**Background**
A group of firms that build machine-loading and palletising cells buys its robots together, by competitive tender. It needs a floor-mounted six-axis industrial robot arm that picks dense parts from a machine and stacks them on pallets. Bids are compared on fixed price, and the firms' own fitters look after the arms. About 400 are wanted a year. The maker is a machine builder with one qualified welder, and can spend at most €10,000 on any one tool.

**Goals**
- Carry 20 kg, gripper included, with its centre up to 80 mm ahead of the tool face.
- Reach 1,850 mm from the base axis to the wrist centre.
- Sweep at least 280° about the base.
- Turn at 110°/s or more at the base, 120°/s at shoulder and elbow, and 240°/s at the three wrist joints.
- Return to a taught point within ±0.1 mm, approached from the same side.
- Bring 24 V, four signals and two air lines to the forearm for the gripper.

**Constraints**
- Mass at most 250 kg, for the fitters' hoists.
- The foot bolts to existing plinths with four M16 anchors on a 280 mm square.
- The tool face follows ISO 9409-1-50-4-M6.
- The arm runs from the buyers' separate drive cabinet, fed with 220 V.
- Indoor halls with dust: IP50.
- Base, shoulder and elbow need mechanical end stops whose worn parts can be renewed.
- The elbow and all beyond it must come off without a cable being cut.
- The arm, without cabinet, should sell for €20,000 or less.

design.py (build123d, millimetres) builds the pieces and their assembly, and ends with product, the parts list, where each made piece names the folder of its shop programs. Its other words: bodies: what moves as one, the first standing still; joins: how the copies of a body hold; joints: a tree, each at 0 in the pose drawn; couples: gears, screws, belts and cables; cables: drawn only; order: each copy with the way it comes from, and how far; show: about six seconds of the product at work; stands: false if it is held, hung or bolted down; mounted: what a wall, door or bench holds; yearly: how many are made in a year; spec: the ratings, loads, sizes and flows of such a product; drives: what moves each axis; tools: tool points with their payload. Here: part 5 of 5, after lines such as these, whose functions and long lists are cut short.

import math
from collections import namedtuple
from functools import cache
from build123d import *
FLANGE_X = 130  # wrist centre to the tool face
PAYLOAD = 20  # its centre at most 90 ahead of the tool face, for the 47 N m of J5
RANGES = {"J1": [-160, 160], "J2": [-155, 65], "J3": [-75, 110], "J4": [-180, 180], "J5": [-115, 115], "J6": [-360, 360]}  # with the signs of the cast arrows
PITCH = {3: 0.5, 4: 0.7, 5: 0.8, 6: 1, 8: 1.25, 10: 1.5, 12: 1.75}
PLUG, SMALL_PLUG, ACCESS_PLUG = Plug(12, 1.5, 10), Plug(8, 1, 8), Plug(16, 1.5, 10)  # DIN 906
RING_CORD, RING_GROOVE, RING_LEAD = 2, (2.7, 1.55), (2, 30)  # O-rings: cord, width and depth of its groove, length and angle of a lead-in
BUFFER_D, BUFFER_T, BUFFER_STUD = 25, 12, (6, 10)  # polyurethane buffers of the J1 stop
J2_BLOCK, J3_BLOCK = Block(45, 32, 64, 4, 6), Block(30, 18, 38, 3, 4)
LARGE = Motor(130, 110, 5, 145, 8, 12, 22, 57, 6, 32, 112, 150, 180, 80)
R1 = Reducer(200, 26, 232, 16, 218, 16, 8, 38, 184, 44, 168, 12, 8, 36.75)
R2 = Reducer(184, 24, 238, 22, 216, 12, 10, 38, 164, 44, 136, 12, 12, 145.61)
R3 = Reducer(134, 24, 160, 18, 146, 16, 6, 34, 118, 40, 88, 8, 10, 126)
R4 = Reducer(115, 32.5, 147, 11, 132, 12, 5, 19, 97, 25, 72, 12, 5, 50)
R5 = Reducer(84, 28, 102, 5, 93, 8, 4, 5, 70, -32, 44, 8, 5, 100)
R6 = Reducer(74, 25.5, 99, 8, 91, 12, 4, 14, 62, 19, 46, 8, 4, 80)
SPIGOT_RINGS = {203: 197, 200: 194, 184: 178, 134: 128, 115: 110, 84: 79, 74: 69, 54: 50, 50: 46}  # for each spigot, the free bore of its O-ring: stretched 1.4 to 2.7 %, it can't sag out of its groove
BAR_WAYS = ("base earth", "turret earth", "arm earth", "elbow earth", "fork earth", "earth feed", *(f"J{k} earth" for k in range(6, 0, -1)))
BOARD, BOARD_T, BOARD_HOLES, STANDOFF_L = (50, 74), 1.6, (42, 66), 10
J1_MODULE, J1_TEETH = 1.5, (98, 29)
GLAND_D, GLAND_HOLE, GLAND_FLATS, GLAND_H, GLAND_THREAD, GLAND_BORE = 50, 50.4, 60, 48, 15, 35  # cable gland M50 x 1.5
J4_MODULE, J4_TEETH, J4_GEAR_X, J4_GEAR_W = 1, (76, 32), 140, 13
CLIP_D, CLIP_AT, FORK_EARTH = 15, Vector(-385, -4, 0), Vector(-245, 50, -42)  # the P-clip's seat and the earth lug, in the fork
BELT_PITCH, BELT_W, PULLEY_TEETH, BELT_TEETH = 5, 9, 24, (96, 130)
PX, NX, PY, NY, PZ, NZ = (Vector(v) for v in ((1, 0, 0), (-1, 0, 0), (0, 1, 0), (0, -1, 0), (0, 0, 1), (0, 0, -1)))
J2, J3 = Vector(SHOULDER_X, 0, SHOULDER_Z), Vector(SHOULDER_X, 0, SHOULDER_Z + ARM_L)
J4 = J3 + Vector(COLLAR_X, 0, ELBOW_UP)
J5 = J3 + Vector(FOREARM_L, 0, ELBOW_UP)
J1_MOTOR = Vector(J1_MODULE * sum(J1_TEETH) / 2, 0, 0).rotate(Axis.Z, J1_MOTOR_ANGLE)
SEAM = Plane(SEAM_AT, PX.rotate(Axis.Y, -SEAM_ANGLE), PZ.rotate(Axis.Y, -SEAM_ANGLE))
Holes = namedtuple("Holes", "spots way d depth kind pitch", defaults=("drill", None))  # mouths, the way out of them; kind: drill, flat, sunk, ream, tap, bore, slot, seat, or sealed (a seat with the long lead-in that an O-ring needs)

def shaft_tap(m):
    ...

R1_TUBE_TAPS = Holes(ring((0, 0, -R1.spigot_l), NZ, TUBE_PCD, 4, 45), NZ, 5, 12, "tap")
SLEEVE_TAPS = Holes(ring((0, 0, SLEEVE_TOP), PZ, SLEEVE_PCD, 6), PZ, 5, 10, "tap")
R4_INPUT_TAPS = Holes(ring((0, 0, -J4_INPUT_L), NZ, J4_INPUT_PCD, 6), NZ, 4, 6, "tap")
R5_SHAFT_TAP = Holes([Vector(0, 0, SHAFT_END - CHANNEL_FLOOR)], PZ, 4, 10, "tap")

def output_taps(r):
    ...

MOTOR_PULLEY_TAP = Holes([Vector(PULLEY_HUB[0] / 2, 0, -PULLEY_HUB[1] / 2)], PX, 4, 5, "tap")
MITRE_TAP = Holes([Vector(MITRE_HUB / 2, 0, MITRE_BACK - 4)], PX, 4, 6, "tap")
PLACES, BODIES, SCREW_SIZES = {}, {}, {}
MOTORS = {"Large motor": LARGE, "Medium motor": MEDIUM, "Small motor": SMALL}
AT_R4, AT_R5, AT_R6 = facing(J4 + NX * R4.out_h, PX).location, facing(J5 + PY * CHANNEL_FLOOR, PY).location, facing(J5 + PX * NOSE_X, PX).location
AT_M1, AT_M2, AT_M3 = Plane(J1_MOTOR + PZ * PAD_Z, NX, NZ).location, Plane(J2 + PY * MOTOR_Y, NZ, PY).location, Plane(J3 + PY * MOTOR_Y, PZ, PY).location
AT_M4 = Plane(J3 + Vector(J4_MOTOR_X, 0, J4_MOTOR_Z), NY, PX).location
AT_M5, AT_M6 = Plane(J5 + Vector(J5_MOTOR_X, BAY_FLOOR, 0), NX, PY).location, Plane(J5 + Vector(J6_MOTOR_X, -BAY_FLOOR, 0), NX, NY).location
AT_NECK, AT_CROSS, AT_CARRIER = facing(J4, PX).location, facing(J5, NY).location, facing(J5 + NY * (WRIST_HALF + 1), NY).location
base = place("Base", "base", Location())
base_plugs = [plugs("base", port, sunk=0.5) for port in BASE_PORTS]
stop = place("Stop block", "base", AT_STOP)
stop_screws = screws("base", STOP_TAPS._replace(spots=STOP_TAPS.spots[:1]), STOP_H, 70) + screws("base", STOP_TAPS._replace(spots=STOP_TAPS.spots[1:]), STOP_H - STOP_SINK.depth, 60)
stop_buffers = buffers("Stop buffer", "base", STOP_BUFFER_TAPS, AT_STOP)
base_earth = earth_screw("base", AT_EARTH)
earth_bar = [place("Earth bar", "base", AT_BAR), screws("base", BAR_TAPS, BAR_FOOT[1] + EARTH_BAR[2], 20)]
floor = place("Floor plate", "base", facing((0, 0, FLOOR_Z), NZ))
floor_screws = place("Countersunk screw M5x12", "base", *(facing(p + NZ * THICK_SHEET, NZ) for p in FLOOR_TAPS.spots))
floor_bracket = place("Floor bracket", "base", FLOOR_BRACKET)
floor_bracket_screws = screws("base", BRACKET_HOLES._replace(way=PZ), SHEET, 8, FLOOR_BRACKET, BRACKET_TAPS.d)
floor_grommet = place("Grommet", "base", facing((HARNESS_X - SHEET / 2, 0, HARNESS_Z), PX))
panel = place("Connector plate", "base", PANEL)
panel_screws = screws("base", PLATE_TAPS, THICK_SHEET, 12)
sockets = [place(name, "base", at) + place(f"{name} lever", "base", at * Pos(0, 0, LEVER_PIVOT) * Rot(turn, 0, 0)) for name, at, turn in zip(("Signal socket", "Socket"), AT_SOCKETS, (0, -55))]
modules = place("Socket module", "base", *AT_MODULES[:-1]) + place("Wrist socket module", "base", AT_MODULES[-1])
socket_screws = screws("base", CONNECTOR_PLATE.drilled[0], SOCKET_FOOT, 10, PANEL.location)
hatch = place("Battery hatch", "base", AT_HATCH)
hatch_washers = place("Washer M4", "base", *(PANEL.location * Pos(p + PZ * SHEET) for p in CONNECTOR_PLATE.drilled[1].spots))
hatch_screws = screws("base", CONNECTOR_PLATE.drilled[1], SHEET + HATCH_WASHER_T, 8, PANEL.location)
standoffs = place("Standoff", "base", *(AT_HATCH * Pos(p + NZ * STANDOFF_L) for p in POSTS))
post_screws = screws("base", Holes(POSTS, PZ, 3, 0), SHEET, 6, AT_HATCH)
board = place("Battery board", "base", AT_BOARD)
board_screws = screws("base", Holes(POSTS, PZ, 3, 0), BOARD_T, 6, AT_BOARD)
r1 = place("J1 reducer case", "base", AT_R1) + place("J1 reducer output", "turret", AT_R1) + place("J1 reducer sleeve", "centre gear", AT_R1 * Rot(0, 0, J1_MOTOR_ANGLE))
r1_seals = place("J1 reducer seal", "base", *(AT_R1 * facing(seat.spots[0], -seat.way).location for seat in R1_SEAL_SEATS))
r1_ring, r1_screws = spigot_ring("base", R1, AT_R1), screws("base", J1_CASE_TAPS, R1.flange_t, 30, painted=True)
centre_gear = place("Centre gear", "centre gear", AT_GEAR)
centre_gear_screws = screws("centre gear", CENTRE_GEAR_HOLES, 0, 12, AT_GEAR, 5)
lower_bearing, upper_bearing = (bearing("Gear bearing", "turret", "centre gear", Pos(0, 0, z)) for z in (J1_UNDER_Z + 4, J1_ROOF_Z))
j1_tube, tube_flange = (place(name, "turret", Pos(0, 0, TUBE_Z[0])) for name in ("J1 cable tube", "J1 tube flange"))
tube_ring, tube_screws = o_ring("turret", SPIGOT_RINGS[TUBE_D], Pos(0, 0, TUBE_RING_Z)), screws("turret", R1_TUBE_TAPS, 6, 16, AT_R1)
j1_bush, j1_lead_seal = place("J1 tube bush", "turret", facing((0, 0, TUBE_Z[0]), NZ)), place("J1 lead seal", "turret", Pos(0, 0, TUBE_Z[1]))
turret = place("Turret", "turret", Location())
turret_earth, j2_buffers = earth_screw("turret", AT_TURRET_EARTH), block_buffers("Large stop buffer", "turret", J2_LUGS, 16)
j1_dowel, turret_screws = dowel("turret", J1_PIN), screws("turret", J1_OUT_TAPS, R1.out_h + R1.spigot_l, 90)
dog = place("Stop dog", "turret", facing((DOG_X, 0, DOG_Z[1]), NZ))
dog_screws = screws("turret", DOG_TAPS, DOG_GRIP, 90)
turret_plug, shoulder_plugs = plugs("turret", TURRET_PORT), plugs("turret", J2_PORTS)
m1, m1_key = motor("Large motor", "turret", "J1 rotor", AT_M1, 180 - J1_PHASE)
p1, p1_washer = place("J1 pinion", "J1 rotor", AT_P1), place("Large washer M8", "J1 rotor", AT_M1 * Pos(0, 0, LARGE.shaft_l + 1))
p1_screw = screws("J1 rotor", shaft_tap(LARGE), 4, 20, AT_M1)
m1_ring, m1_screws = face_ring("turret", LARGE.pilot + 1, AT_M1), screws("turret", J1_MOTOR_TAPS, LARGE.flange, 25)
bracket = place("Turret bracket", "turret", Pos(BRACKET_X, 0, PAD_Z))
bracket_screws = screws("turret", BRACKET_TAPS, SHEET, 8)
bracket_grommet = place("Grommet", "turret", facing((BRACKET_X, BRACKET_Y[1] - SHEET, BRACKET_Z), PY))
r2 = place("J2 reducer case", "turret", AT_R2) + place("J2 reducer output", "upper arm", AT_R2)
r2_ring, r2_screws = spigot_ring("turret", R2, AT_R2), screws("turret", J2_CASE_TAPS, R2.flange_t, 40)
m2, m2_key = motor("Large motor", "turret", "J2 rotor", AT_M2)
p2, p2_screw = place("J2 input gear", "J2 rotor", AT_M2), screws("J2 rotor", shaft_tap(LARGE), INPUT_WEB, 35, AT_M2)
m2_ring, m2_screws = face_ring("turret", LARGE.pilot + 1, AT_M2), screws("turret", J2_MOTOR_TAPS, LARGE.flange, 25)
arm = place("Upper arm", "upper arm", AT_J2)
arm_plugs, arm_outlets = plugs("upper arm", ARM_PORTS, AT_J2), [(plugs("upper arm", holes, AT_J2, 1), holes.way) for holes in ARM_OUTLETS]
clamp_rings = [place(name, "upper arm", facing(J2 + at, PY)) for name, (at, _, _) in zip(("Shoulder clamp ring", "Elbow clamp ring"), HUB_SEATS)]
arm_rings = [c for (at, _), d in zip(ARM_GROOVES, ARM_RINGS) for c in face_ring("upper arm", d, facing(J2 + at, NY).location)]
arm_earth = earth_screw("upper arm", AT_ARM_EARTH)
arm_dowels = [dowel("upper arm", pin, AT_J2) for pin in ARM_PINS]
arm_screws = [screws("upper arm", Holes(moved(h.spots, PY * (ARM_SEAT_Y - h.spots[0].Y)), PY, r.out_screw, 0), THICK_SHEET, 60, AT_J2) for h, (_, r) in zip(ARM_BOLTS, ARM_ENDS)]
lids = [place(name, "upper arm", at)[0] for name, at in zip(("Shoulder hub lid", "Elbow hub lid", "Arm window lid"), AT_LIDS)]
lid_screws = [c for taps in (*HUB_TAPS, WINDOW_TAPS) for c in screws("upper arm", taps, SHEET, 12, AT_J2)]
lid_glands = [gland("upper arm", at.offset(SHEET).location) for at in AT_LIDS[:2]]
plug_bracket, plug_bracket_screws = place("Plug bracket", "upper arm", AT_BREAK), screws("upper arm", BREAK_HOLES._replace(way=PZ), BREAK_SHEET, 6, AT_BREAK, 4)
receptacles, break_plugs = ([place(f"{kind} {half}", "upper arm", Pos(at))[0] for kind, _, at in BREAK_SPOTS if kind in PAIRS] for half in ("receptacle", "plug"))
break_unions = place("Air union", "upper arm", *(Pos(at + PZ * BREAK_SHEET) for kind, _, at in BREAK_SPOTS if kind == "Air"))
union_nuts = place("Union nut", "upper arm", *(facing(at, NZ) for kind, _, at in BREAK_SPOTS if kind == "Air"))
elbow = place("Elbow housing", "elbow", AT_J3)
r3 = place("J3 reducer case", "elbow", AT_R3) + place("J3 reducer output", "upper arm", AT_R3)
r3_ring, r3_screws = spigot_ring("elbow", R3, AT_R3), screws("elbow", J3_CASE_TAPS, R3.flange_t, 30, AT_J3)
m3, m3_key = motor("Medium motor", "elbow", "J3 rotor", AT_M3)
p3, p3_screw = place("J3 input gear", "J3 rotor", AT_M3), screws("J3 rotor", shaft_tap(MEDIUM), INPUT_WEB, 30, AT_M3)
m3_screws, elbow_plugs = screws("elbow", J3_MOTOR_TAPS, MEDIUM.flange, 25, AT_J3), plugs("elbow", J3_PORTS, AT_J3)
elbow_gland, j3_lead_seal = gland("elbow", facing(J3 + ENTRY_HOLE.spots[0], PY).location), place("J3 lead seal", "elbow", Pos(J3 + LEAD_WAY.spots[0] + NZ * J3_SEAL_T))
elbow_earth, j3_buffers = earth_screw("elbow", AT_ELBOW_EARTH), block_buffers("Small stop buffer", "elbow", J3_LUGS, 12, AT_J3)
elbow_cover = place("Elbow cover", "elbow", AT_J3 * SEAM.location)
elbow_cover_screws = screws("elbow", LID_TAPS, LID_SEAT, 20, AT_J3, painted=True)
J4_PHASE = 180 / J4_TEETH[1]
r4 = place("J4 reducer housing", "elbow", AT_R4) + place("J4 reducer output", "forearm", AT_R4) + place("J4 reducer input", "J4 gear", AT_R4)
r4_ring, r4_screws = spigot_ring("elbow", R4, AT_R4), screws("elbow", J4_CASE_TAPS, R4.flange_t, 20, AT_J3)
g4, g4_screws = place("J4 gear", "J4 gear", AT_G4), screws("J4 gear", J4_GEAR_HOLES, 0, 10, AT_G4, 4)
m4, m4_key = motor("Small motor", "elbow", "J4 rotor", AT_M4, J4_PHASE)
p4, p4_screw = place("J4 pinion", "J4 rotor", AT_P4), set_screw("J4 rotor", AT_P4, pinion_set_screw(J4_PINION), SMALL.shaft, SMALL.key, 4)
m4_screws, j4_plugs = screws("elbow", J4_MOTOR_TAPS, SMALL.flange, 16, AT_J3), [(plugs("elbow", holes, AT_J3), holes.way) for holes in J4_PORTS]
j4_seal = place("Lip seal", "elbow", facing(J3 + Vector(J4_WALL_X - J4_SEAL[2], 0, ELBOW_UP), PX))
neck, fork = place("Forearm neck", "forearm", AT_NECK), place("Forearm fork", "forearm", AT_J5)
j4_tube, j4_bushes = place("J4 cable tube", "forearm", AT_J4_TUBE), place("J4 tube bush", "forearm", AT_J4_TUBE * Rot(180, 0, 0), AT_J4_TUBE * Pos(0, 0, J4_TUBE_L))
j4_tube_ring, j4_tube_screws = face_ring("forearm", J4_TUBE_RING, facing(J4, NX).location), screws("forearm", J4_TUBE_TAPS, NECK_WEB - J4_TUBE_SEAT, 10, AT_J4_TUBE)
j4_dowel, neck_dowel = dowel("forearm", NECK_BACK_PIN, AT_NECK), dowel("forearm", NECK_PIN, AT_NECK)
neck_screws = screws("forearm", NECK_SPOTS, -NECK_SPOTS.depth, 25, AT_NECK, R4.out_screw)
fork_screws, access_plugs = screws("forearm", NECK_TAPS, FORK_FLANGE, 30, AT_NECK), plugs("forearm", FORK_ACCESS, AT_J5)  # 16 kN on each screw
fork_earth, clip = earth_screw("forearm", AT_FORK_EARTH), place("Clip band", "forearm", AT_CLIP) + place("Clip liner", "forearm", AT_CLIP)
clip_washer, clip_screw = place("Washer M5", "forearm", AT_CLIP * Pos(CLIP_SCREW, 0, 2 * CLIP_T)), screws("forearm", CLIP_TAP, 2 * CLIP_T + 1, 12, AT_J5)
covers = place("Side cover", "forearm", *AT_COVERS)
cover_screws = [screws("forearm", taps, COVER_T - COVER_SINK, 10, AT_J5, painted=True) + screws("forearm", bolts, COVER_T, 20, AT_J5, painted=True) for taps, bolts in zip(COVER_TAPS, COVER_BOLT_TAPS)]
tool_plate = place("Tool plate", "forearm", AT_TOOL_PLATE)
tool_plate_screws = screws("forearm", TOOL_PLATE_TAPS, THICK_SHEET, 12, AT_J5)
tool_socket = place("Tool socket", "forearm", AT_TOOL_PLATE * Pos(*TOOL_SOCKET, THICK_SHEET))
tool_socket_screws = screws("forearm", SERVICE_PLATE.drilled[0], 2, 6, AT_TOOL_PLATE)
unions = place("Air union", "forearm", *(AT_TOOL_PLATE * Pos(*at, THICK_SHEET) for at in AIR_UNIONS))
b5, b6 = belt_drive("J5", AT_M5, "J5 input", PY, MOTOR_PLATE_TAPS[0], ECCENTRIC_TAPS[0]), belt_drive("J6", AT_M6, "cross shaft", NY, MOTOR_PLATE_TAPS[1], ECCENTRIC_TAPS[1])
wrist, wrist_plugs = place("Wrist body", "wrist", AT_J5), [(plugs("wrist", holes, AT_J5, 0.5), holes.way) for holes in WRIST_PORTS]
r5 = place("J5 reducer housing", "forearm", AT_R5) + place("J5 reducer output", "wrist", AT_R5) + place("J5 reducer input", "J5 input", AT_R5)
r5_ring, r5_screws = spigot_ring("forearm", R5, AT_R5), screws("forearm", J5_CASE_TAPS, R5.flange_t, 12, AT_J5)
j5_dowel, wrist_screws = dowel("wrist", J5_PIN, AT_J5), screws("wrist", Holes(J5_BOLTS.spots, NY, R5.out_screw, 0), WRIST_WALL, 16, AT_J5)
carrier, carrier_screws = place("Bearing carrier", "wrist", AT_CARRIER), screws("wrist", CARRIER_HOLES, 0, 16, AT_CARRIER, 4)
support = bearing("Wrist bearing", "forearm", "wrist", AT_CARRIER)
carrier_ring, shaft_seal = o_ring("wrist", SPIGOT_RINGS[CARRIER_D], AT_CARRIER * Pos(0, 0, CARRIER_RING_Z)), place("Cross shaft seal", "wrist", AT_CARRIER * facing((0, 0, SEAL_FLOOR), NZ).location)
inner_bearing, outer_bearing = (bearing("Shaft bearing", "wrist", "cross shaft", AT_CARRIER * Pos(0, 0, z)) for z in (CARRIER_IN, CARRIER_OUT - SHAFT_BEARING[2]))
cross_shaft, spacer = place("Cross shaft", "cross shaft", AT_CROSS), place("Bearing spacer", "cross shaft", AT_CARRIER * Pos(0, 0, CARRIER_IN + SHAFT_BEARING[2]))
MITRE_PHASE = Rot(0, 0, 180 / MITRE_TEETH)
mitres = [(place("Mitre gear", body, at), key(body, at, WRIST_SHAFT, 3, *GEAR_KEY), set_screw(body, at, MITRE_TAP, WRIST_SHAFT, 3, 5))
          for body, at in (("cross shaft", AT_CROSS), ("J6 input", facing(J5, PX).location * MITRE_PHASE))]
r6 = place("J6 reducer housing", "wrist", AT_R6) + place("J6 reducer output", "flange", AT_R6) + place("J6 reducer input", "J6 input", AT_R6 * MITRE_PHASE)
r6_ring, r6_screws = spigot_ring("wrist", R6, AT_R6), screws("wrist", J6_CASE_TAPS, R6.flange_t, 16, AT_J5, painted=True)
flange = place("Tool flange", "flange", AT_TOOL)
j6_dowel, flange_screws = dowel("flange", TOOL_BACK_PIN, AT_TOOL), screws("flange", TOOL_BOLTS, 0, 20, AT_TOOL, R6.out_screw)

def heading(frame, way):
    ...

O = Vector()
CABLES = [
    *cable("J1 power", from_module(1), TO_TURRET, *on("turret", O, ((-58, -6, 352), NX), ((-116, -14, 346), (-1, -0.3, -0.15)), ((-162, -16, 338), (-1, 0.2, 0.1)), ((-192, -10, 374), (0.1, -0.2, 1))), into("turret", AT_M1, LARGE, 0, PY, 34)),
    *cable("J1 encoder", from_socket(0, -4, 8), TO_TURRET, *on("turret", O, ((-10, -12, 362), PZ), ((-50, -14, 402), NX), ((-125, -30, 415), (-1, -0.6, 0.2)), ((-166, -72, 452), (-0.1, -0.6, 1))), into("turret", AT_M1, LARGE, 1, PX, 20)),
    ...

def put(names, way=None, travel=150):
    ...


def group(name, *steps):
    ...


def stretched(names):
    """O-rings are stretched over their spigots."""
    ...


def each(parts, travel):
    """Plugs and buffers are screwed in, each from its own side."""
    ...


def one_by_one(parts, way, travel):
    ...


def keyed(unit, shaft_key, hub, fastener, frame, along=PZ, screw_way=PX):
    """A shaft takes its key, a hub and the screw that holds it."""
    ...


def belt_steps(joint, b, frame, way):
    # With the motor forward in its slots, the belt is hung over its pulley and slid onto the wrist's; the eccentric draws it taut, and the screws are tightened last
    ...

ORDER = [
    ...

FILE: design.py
    group("J2 motor", *keyed(m2, m2_key, p2, p2_screw, AT_M2, screw_way=PZ), stretched(m2_ring)), put(["@J2 motor"], NY, 260), put(m2_screws, NY, 200),
    group("arm", put(arm), put(arm_rings, NY, 20), *each(arm_outlets, 40), put(arm_plugs, PY, 100), put(clamp_rings[0] + clamp_rings[1], PY, 100)),
    put(["@arm"], PY, 120), put(arm_screws[0], PY, 150), *one_by_one(arm_earth, PY, 100),
    group("J3 reducer", put(r3), stretched(r3_ring), put(arm_dowels[1], PY, 30)),
    group("J3 motor", *keyed(m3, m3_key, p3, p3_screw, AT_M3, screw_way=PZ)),
    group("J4 reducer", put(r4), stretched(r4_ring), put(g4, NX, 30), put(g4_screws, NX, 30), put(j4_dowel, PX, 30)),
    group("J4 motor", *keyed(m4, m4_key, p4, p4_screw, AT_M4 * Rot(0, 0, J4_PHASE))),
    group("elbow", put(elbow), put(elbow_plugs, NY, 100), *each(j4_plugs, 30), put(j3_lead_seal, PZ, 150), *one_by_one(elbow_earth, NX, 250),
          put(elbow_gland[0], PY, 40), {"put": elbow_gland[1], "path": [[0, -70, 0], [-200, 0, 0]]},
          put(["@J3 reducer"], PY, 90), put(r3_screws, PY, 80), *each(j3_buffers, 60), put(["@J3 motor"], NY, 180), put(m3_screws, NY, 170),
          put(j4_seal, PX, 110), put(["@J4 reducer"], PX, 100), put(r4_screws, PX, 60), put(["@J4 motor"], NX, 280), put(m4_screws, NX, 260)),
    put(["@elbow"], NY, 300), put(arm_screws[1], PY, 150),
    group("J4 tube", put(j4_tube), put(j4_bushes[:1], PX, 30), put(j4_bushes[1:], NX, 30), stretched(j4_tube_ring)),
    group("neck", put(neck), put(["@J4 tube"], NX, 30), put(j4_tube_screws, PX, 200), put(neck_dowel, PX, 30)), put(["@neck"], PX, 130), put(neck_screws, PX, 220),
    put(fork, PX, 40), put(fork_screws, PX, 540), put(access_plugs, PX, 220), *one_by_one([clip, clip_washer, clip_screw, *fork_earth], PY, 110),
    group("wrist", put(wrist), *each(wrist_plugs, 30)), put(["@wrist"], PX, 150),
    group("J5 reducer", put(r5), stretched(r5_ring), put(j5_dowel, NY, 30), put(b5.driven_key, PX, 30)), put(["@J5 reducer"], PY, 80), put(r5_screws, PY, 40), put(wrist_screws, NY, 130),
    group("J6 reducer", put(r6), stretched(r6_ring), put(mitres[1][1], heading(AT_R6 * MITRE_PHASE, PX), 30), put(mitres[1][0], NX, 40), put(mitres[1][2], heading(AT_R6 * MITRE_PHASE, PX), 50), put(j6_dowel, PX, 30)),
    put(["@J6 reducer"], PX, 100), put(r6_screws, PX, 40), put(flange, PX, 30), put(flange_screws, PX, 50),
    group("cross shaft", *keyed(cross_shaft, mitres[0][1], mitres[0][0], mitres[0][2], AT_CROSS, NZ)),
    group("carrier", put(carrier), put(support, PY, 50), stretched(carrier_ring), put(shaft_seal, PY, 30), put(inner_bearing, PY, 30), put(spacer, NY, 50), put(outer_bearing, NY, 30),
          put(["@cross shaft"], PY, 70), put(b6.driven_key, PX, 50)),
    put(["@carrier"], NY, 90), put(carrier_screws, NY, 50),
    *belt_steps("J5", b5, AT_M5, PY), *belt_steps("J6", b6, AT_M6, NY),
    group("tool plate", put(tool_plate), put(tool_socket, PZ, 30), put(tool_socket_screws + unions, PZ, 30)), put(["@tool plate"], PZ, 40), put(tool_plate_screws, PZ, 40),
    put(covers[:1], PY, 30), put(cover_screws[0], PY, 30), put(covers[1:], NY, 30), put(cover_screws[1], NY, 30),
    put(elbow_cover, SEAM.z_dir, 80), put(elbow_cover_screws, SEAM.z_dir, 60),
    *(group(lid, put([lid]), put(body, PY, 30), put(nut, NY, 30)) for lid, (body, nut) in zip(lids, lid_glands)),
    group(lids[2], put(lids[2:]), put(plug_bracket, NY, 30), put(plug_bracket_screws, NY, 80), put(break_unions, PZ, 100), put(union_nuts, NZ, 100), put(receptacles, NZ, 100), put(break_plugs, PZ, 100)),
    *one_by_one([*([f"@{lid}"] for lid in lids), lid_screws], PY, 80),
    group("battery", put(hatch), put(standoffs, PX, 30), put(post_screws, NX, 30), put(board, PX, 30), put(board_screws, PX, 30)),
    put(panel, NX, 30), put(panel_screws, NX, 30), put(sockets[0], NX, 40), group("motor socket", put(sockets[1]), *one_by_one([[module] for module in modules], PX, 60)),
    put(["@motor socket"], NX, 70), put(socket_screws, NX, 80), put(["@battery"], NX, 80), put(hatch_washers, NX, 70), put(hatch_screws, NX, 70),
]

# ==== Pieces
YELLOW, BLACK = "#d9c226 paint", "#1b1b1d paint"


def made(name, material, finish, *taps):
    return {name: {"folder": name.lower().replace(" ", "_"), "material": material, "finish": finish, **threads(*taps)}}


def threads(*taps):
    """The tapped holes of a piece."""
    found = [{"male": False, "d": h.d, "pitch": h.pitch or PITCH[h.d], "from": list(p), "to": list(p - h.way * h.depth)} for h in taps for p in h.spots]
    return {"threads": found} if found else {}


def unit(bought, material, **parts):
    """The pieces of one bought unit: finish, grams and tapped holes of each."""
    return {name: {"bought": bought, "material": material, "finish": finish, "grams": grams, **threads(*taps)} for name, (finish, grams, *taps) in parts.items()}


def servo(name, rating, grams, plug_grams):
    shares = {"stator": (BLACK, 0.57), "rotor": ("bright steel", 0.23), "brake": (BLACK, 0.16), "encoder": (BLACK, 0.04)}
    parts = {part: (finish, round((grams - sum(plug_grams)) * share), *[shaft_tap(MOTORS[name])] * (part == "rotor")) for part, (finish, share) in shares.items()}
    parts |= {"power plug": ("black plastic", plug_grams[0]), "encoder plug": ("aluminium" if MOTORS[name] is LARGE else "black plastic", plug_grams[1])}
    return unit(f"AC servo motor, {MOTORS[name].frame} frame, {rating}, with thermal protector, 24 V brake, 17-bit absolute encoder, shaft seal and plugs", "steel", **{f"{name} {part}": entry for part, entry in parts.items()})


def block_buffer(name, b, grams, plate_grams):
    bought = f"polyurethane block buffer {b.width} x {b.height} x {b.length}, 60 Shore D, bonded to a steel plate with a hole for M{b.screw}"
    return unit(bought, "TPU", **{name: ("#b89c2e plastic", grams)}) | unit(bought, "steel", **{f"{name} plate": ("zinc steel", plate_grams)})


def plug_pair(kind, rating, grams):
    return unit(f"wire-to-wire connector, keyed and latching, snap-in receptacle with plug, {rating}", "PA6 V0", **{f"{kind} {half}": ("black plastic", grams) for half in ("receptacle", "plug")})


def male(d, pitch, z0, z1):
    return {"threads": [{"male": True, "d": d, "pitch": pitch, "from": [0, 0, z0], "to": [0, 0, z1]}]}


DARK, BRIGHT = "blackened steel", "bright steel"
J1_REDUCER = "cycloidal reducer, hollow, 100C class, 36.75 to 1, 980 N m, with main bearings and two oil seals"
MOTOR_SOCKET = "heavy-duty bulkhead socket, size 16B, frame with four clip-in pin modules, 500 V 40 A, with locking lever"
P_CLIP, GLAND = f"rubber-lined steel P-clip, closing to {CLIP_D} mm, 12 wide, hole for M5", "cable gland M50 x 1.5, cable 27 to 35 mm, nylon, IP68"
PIECES = {
    **made("Base", "ductile iron", YELLOW), **made("Turret", "ductile iron", YELLOW),

    **{name: entry for name in ("Upper arm", "Elbow housing", "Elbow cover", "Forearm neck", "Forearm fork", "Wrist body") for entry in made(name, "aluminium A356", YELLOW).values()},
    **made("Side cover", "aluminium 6061-T6", YELLOW), **made("Tool flange", "steel C45", DARK), **made("Stop block", "steel C45", DARK), **made("Stop dog", "alloy steel 42CrMo4", DARK),
    **{name: entry for name in ("Centre gear", "J1 pinion", "J4 gear", "J4 pinion", "Cross shaft") for entry in made(name, "alloy steel 42CrMo4", BRIGHT).values()},
    **made("J1 cable tube", "mild steel S235", DARK), **made("J1 tube flange", "mild steel S235", DARK), **made("J4 cable tube", "steel C45", DARK),
    **made("Bearing carrier", "aluminium 7075-T6", "aluminium"), **made("Bearing spacer", "alloy steel 42CrMo4", "ground steel"),
    **{name: entry for name in ("Shoulder hub lid", "Elbow hub lid", "Arm window lid", "Floor bracket", "Turret bracket") for entry in made(name, "mild steel S235", YELLOW).values()},
    **{name: entry for name in ("Connector plate", "Battery hatch", "Floor plate", "Tool plate") for entry in made(name, "mild steel S235", BLACK).values()},
    **made("Shoulder clamp ring", "steel C45", DARK), **made("Elbow clamp ring", "steel C45", DARK),
    **made("Motor plate", "mild steel S235", "zinc steel"), **made("Belt eccentric", "mild steel S235", "zinc steel"), **made("Battery board", "FR4", "green plastic"),
    **made("Plug bracket", "mild steel S235", "zinc steel"),
    **servo("Large motor", "3 kW, 9.55 N m at 3000 rpm, 4000 rpm at most", 10200, (140, 35)), **servo("Medium motor", "1.5 kW, 4.8 N m at 3000 rpm, 4000 rpm at most", 5600, (12, 6)), **servo("Small motor", "400 W, 1.27 N m at 3000 rpm, 6000 rpm at most", 1500, (12, 6)),
    **unit(J1_REDUCER, "bearing steel", **{"J1 reducer case": (DARK, 3600), "J1 reducer output": (BRIGHT, 11900, R1_TUBE_TAPS), "J1 reducer sleeve": (BRIGHT, 1500, SLEEVE_TAPS)}),
    **unit(J1_REDUCER, "rubber NBR", **{"J1 reducer seal": ("black rubber", 15)}),
    **unit("cycloidal reducer, 125N class, 145.61 to 1, 1225 N m, with main bearings, oil seal and input gear", "bearing steel",
           **{"J2 reducer case": (DARK, 6700), "J2 reducer output": (BRIGHT, 10200, output_taps(R2)), "J2 input gear": (BRIGHT, 400)}),
    **unit("cycloidal reducer, 42N class, 126 to 1, 412 N m, with main bearings, oil seal and input gear", "bearing steel",
           **{"J3 reducer case": (DARK, 2100), "J3 reducer output": (BRIGHT, 4200, output_taps(R3)), "J3 input gear": (BRIGHT, 400)}),
    **unit("strain wave reducer, sealed hollow unit 32 with a raised output pilot, 50 to 1, 76 N m", "alloy steel",
           **{"J4 reducer housing": ("grey steel", 2700), "J4 reducer output": (BRIGHT, 900, output_taps(R4)), "J4 reducer input": (BRIGHT, 500, R4_INPUT_TAPS)}),
    **unit("strain wave reducer, sealed short unit 25 with an input shaft, 100 to 1, 47 N m", "alloy steel",
           **{"J5 reducer housing": ("grey steel", 750), "J5 reducer output": (BRIGHT, 480, output_taps(R5)), "J5 reducer input": (BRIGHT, 170, R5_SHAFT_TAP)}),
    **unit("strain wave reducer, sealed high-torque unit 20 with an input shaft, 80 to 1, 44 N m", "alloy steel",
           **{"J6 reducer housing": (DARK, 1050), "J6 reducer output": (BRIGHT, 370, output_taps(R6)), "J6 reducer input": (BRIGHT, 200)}),
    **unit("timing pulley HTD 5M, 24 teeth, 9 mm belt, bore 14, keyway", "aluminium 6061", **{"Motor pulley": ("aluminium", 42, MOTOR_PULLEY_TAP)}),
    **unit("timing pulley HTD 5M, 24 teeth, 9 mm belt, bore 10, keyway, short hub, one flange", "aluminium 6061", **{"Wrist pulley": ("aluminium", 33)}),
    **{f"{joint} belt": {"bought": f"timing belt round-tooth 5 mm, 9 wide, endless, {n * BELT_PITCH} long, {n} teeth", "material": "rubber", "finish": "black rubber", "grams": round(n * 0.15)}
       for joint, n in zip(("J5", "J6"), BELT_TEETH)},
    **unit("mitre gear, module 1.5, 20 teeth, hardened and ground, bore 10, keyway", "alloy steel", **{"Mitre gear": (BRIGHT, 50, MITRE_TAP)}),
    **unit("thin section bearing 60 x 78 x 10, radial, 11.4 kN", "bearing steel", **{"Gear bearing outer ring": ("ground steel", 60), "Gear bearing inner ring": ("ground steel", 43)}),
    **unit("thin section bearing 80 x 100 x 10, radial, sealed, C3, 13 kN", "bearing steel", **{"Wrist bearing outer ring": ("ground steel", 88), "Wrist bearing inner ring": ("ground steel", 62)}),
    **unit("deep groove ball bearing 6000-2RS, 10 x 26 x 8, sealed, 4.6 kN", "bearing steel", **{"Shaft bearing outer ring": ("ground steel", 13), "Shaft bearing inner ring": ("ground steel", 6)}),
    **unit(MOTOR_SOCKET, "aluminium", **{"Socket": ("#9a9da1 paint", 190), "Socket lever": ("zinc steel", 40)}),
    **unit(MOTOR_SOCKET, "PC V0", **{"Socket module": ("grey plastic", 22), "Wrist socket module": ("grey plastic", 24)}),
    **plug_pair("Signal", "8 poles, 250 V 5 A", 3), **plug_pair("Wrist power", "6 poles, 600 V 9 A", 4), **plug_pair("Earth", "2 poles for 4 mm2, 600 V 23 A", 3), **plug_pair("J3 power", "6 poles, 600 V 23 A", 7),
    **unit(f"earth bar on two feet, {len(BAR_WAYS)} screw terminals for 0.5 to 4 mm2", "brass", **{"Earth bar": ("brass", 80)}),
    **unit("locknut M10x1 of a bulkhead union, 13 across flats", "brass", **{"Union nut": ("nickel", 2.5, Holes([O], NZ, 10, 4, "tap", 1))}),
    **unit("heavy-duty bulkhead socket, size 16B, sleeve insert with air module, 250 V 10 A, with locking lever", "aluminium", **{"Signal socket": ("#9a9da1 paint", 280), "Signal socket lever": ("zinc steel", 40)}),
    **unit("rectangular panel socket, 8 poles, 24 V 3 A", "zinc", **{"Tool socket": ("#77797c paint", 18)}),
    **unit("rotary shaft seal 30 x 47 x 7, type A, nbr", "rubber", **{"Lip seal": ("black rubber", 14)}),
    **unit("rotary shaft seal 14 x 24 x 7, type A, nbr", "rubber", **{"Cross shaft seal": ("black rubber", 4)}),
    "Grommet": {"bought": "rubber grommet, open, for a 46 mm hole, bore 38, 3 mm panel", "material": "rubber", "finish": "black rubber", "grams": 9},
    "Cable gland": {"bought": GLAND, "material": "PA6", "finish": "black plastic", "grams": 119, **male(GLAND_D, 1.5, 0, -GLAND_THREAD)},
    "Gland nut": {"bought": "locknut M50 x 1.5 for a cable gland, nylon", "material": "PA6", "finish": "black plastic", "grams": 13.8, **threads(Holes([O], NZ, GLAND_D, 10, "tap", 1.5))},
    **unit(P_CLIP, "steel", **{"Clip band": ("zinc steel", 6.6)}), **unit(P_CLIP, "rubber EPDM", **{"Clip liner": ("black rubber", 1.6)}),
    **unit("split cable entry seal for a 50 mm hole, pierced and slit for leads with plugs", "TPE", **{"J1 lead seal": ("black rubber", 13)}),
    **unit("split cable entry seal for a 25 mm hole, pierced and slit for leads with plugs", "TPE", **{"J3 lead seal": ("black rubber", 5)}),
    **unit("push-in tube end bush for a 41.3 mm bore, nylon", "PA6", **{"J1 tube bush": ("black plastic", 4)}), **unit("push-in tube end bush for a 25 mm bore, nylon", "PA6", **{"J4 tube bush": ("black plastic", 2)}),
    "Stop buffer": {"bought": f"polyurethane stop buffer {BUFFER_D} x {BUFFER_T}, stud M6", "material": "TPU", "finish": "black rubber", "grams": 16, **male(BUFFER_STUD[0], PITCH[BUFFER_STUD[0]], 0, -BUFFER_STUD[1])},
    **block_buffer("Large stop buffer", J2_BLOCK, 103, 44), **block_buffer("Small stop buffer", J3_BLOCK, 22, 12),
    "Air union": {"bought": "push-in bulkhead union M10x1, 4 mm tube, 10 bar", "material": "brass", "finish": "nickel", "grams": 11, **male(10, 1, 0, -6)},
    **{name: {"bought": f"taper screw plug DIN906 M{d}x{pitch}, steel, hexagon socket {d // 2}", "material": "mild steel S235", "finish": YELLOW, "grams": grams, **male(d, pitch, 0, -length)}
       for name, (d, pitch, length), grams in (("Screw plug", PLUG, 7), ("Small screw plug", SMALL_PLUG, 2.5), ("Access plug", ACCESS_PLUG, 12.3))},
    "Standoff": {"bought": "hexagon standoff M3 x 10, female-female, 5.5 across flats, brass", "material": "brass", "finish": "brass", "grams": 1.76,
                 **threads(Holes([O], NZ, 3, STANDOFF_L / 2), Holes([PZ * STANDOFF_L], PZ, 3, STANDOFF_L / 2))},
    "Earth lug": {"bought": "bare ring terminal 4 mm2, M5", "material": "copper, tinned", "finish": "tin", "grams": 1.5},
    "Spring washer M5": {"bought": "spring lock washer M5, DIN 127 B, 5.1 x 9.2 x 1.2", "material": "zinc steel", "finish": "zinc steel", "grams": 0.4},
    "Countersunk screw M5x12": {"bought": "ISO10642 M5x12", "finish": DARK}, "Washer M4": {"bought": "ISO7089 M4", "finish": DARK}, "Washer M5": {"bought": "ISO7089 M5"}, "Large washer M4": {"bought": "large or penny washer ISO7093 M4, 12 x 1, zinc steel", "material": "steel", "finish": "zinc steel", "grams": 0.8},
    "Large washer M8": {"bought": "large washer DIN440 M8, 28 x 3, steel", "material": "steel", "finish": BRIGHT, "grams": 13},
    **{name: {"bought": f"ISO4762 M{d}x{length}", "finish": YELLOW if name.startswith("Painted") else DARK} for name, (d, length) in SCREW_SIZES.items()},
    **{name: {"bought": f"{norm} {name.split()[-1]}"} for kind, norm in (("Set screw", "ISO4026"), ("Dowel", "ISO2338"), ("O-ring", "ORING")) for name in PLACES if name.startswith(kind)},
    **{f"O-ring {d}x{RING_CORD}": {"bought": f"O-ring of NBR 70, {d} x {RING_CORD}, stretched into its groove", "material": "rubber NBR", "finish": "black rubber", "grams": round((d + RING_CORD) * 0.012, 1)} for d in SPIGOT_RINGS.values()},
    **{f"Key {w}x{length}": {"bought": f"parallel key DIN6885 A {w} x {w} x {length}, steel C45", "material": "steel C45", "finish": BRIGHT, "grams": round(w * w * length * 0.0075, 1)}
       for w, length in ((6, 32), (5, 20), (3, 10), (3, 8))},
}


def hinge(name, on_body, moves, at, axis):
    return {"name": name, "type": "hinge", "on": on_body, "moves": moves, "at": list(at), "axis": list(axis), **({"range": RANGES[name]} if name in RANGES else {})}


def drive(joint, parts, rated, peak, speed, **more):
    return {"joint": joint, "by": parts[:2], "rated": rated, "peak": peak, "speed": speed, "brake": True, **more}


def geared(follows, driver, ratio, between, **more):
    return {"follows": follows, "drive": driver, "ratio": ratio, "between": between, **more}


product = {
    "name": "Six-axis handling and palletising robot arm, 20 kg, 1850 mm",
    "yearly": 400,
    "pieces": PIECES,
    "bodies": {"base": BODIES["base"], **BODIES},
    "joins": [[j1_tube[0], tube_flange[0], "weld"],  # TIG, all round from below, dressed flush
              [upper_bearing[1], centre_gear[0], "press"], [lower_bearing[1], r1[2], "press"], [support[1], carrier[0], "press"],  # their outer rings slide in
              [j4_seal[0], elbow[0], "press"], [shaft_seal[0], carrier[0], "press"], [j1_lead_seal[0], turret[0], "press"], [j3_lead_seal[0], elbow[0], "press"],
              [j1_bush[0], j1_tube[0], "press"], *([bush, j4_tube[0], "press"] for bush in j4_bushes), *([receptacle, plug_bracket[0], "snap"] for receptacle in receptacles),
              *([*bonded, "glue"] for bonded, _ in (j2_buffers + j3_buffers)[::2])],  # the buffers come bonded to their plates
    "joints": [
        hinge("J1", "base", "turret", O, PZ), hinge("J2", "turret", "upper arm", J2, NY), hinge("J3", "upper arm", "elbow", J3, NY),
        hinge("J4", "elbow", "forearm", J4, NX), hinge("J5", "forearm", "wrist", J5, PY), hinge("J6", "wrist", "flange", J5, PX),
        hinge("centre gear", "turret", "centre gear", O, PZ), hinge("J1 rotor", "turret", "J1 rotor", J1_MOTOR, PZ), hinge("J2 rotor", "turret", "J2 rotor", J2, NY), hinge("J3 rotor", "elbow", "J3 rotor", J3, NY),
        hinge("J4 gear", "elbow", "J4 gear", J4, NX), hinge("J4 rotor", "elbow", "J4 rotor", AT_M4.position, NX),
        hinge("J5 input", "forearm", "J5 input", J5, PY), hinge("J5 rotor", "forearm", "J5 rotor", AT_M5.position, PY),
        hinge("J6 input", "wrist", "J6 input", J5, PX), hinge("cross shaft", "wrist", "cross shaft", J5, PY), hinge("J6 rotor", "forearm", "J6 rotor", AT_M6.position, PY)],
    "couples": [  # counted on the link that carries the motor: the turret turns with the J1 output, and the elbow with the J3 case
        geared("centre gear", "J1", R1.ratio - 1, [r1[2], r1[1]], unit=True), geared("J1 rotor", "centre gear", -J1_TEETH[0] / J1_TEETH[1], p1 + centre_gear),
        geared("J2 rotor", "J2", R2.ratio, p2 + r2[1:], unit=True), geared("J3 rotor", "J3", -R3.ratio, p3 + r3[1:], unit=True),
        geared("J4 gear", "J4", -R4.ratio, [r4[2], r4[1]], unit=True), geared("J4 rotor", "J4 gear", -J4_TEETH[0] / J4_TEETH[1], p4 + g4),
        geared("J5 input", "J5", -R5.ratio, [r5[2], r5[1]], unit=True), {"follows": "J5 rotor", "drive": "J5 input", "between": b5.pulley + b5.driven, "belt": b5.belt[0]},
        geared("J6 input", "J6", -R6.ratio, [r6[2], r6[1]], unit=True), geared("cross shaft", "J6 input", 1, mitres[0][0] + mitres[1][0]),
        {"follows": "J6 rotor", "drive": "cross shaft", "between": b6.pulley + b6.driven, "belt": b6.belt[0]}],  # the J6 rotor also turns once for each turn of J5
    # Each rating is the lower of motor x ratio x efficiency (0.8 cycloidal, 0.7 strain wave) and the reducer's own.
    "drives": [drive("J1", m1, 922, 2450, 122), drive("J2", m2, 1112, 3062, 163), drive("J3", m3, 412, 1029, 136),
               drive("J4", m4, 76, 216, 273), drive("J5", b5.motor, 47, 110, 300), drive("J6", b6.motor, 44, 96, 375, **{"with": "J5"})],
    "tools": [{"on": flange[0], "at": list(J5 + PX * FLANGE_X), "payload_kg": PAYLOAD}],
    "cables": CABLES,
    "order": ORDER,
    "show": [
        {"move": {"J1": -55, "J2": -38, "J3": -8, "J5": 44}, "seconds": 1.2}, {"move": {"J2": -52, "J3": -6, "J5": 32}, "seconds": 0.6},
        {"move": {"J2": -5, "J3": 12, "J5": 97}, "seconds": 1}, {"move": {"J1": 70, "J6": 180}, "seconds": 1.3},
        {"move": {"J2": -40, "J3": -14, "J5": 36}, "seconds": 0.9}, {"move": {"J1": 20, "J2": 15, "J3": 25, "J4": -120, "J5": -60, "J6": -90}, "seconds": 1.3},
        {"move": {"J1": 0, "J2": 0, "J3": 0, "J4": 0, "J5": 0, "J6": 0}, "seconds": 1}],
    "stands": False,
    "mounted": base,
    "spec": {"grams": 220000,
             "volts": 220, "ip": 50, "mates": [[flange[0], "PCD 50"], [base[0], "holes 280"]],
             "loads": [{"on": flange[0], "newtons": round(PAYLOAD * 9.81), "way": [0, 0, -1], "at": list(J5 + PX * FLANGE_X)}]},
}
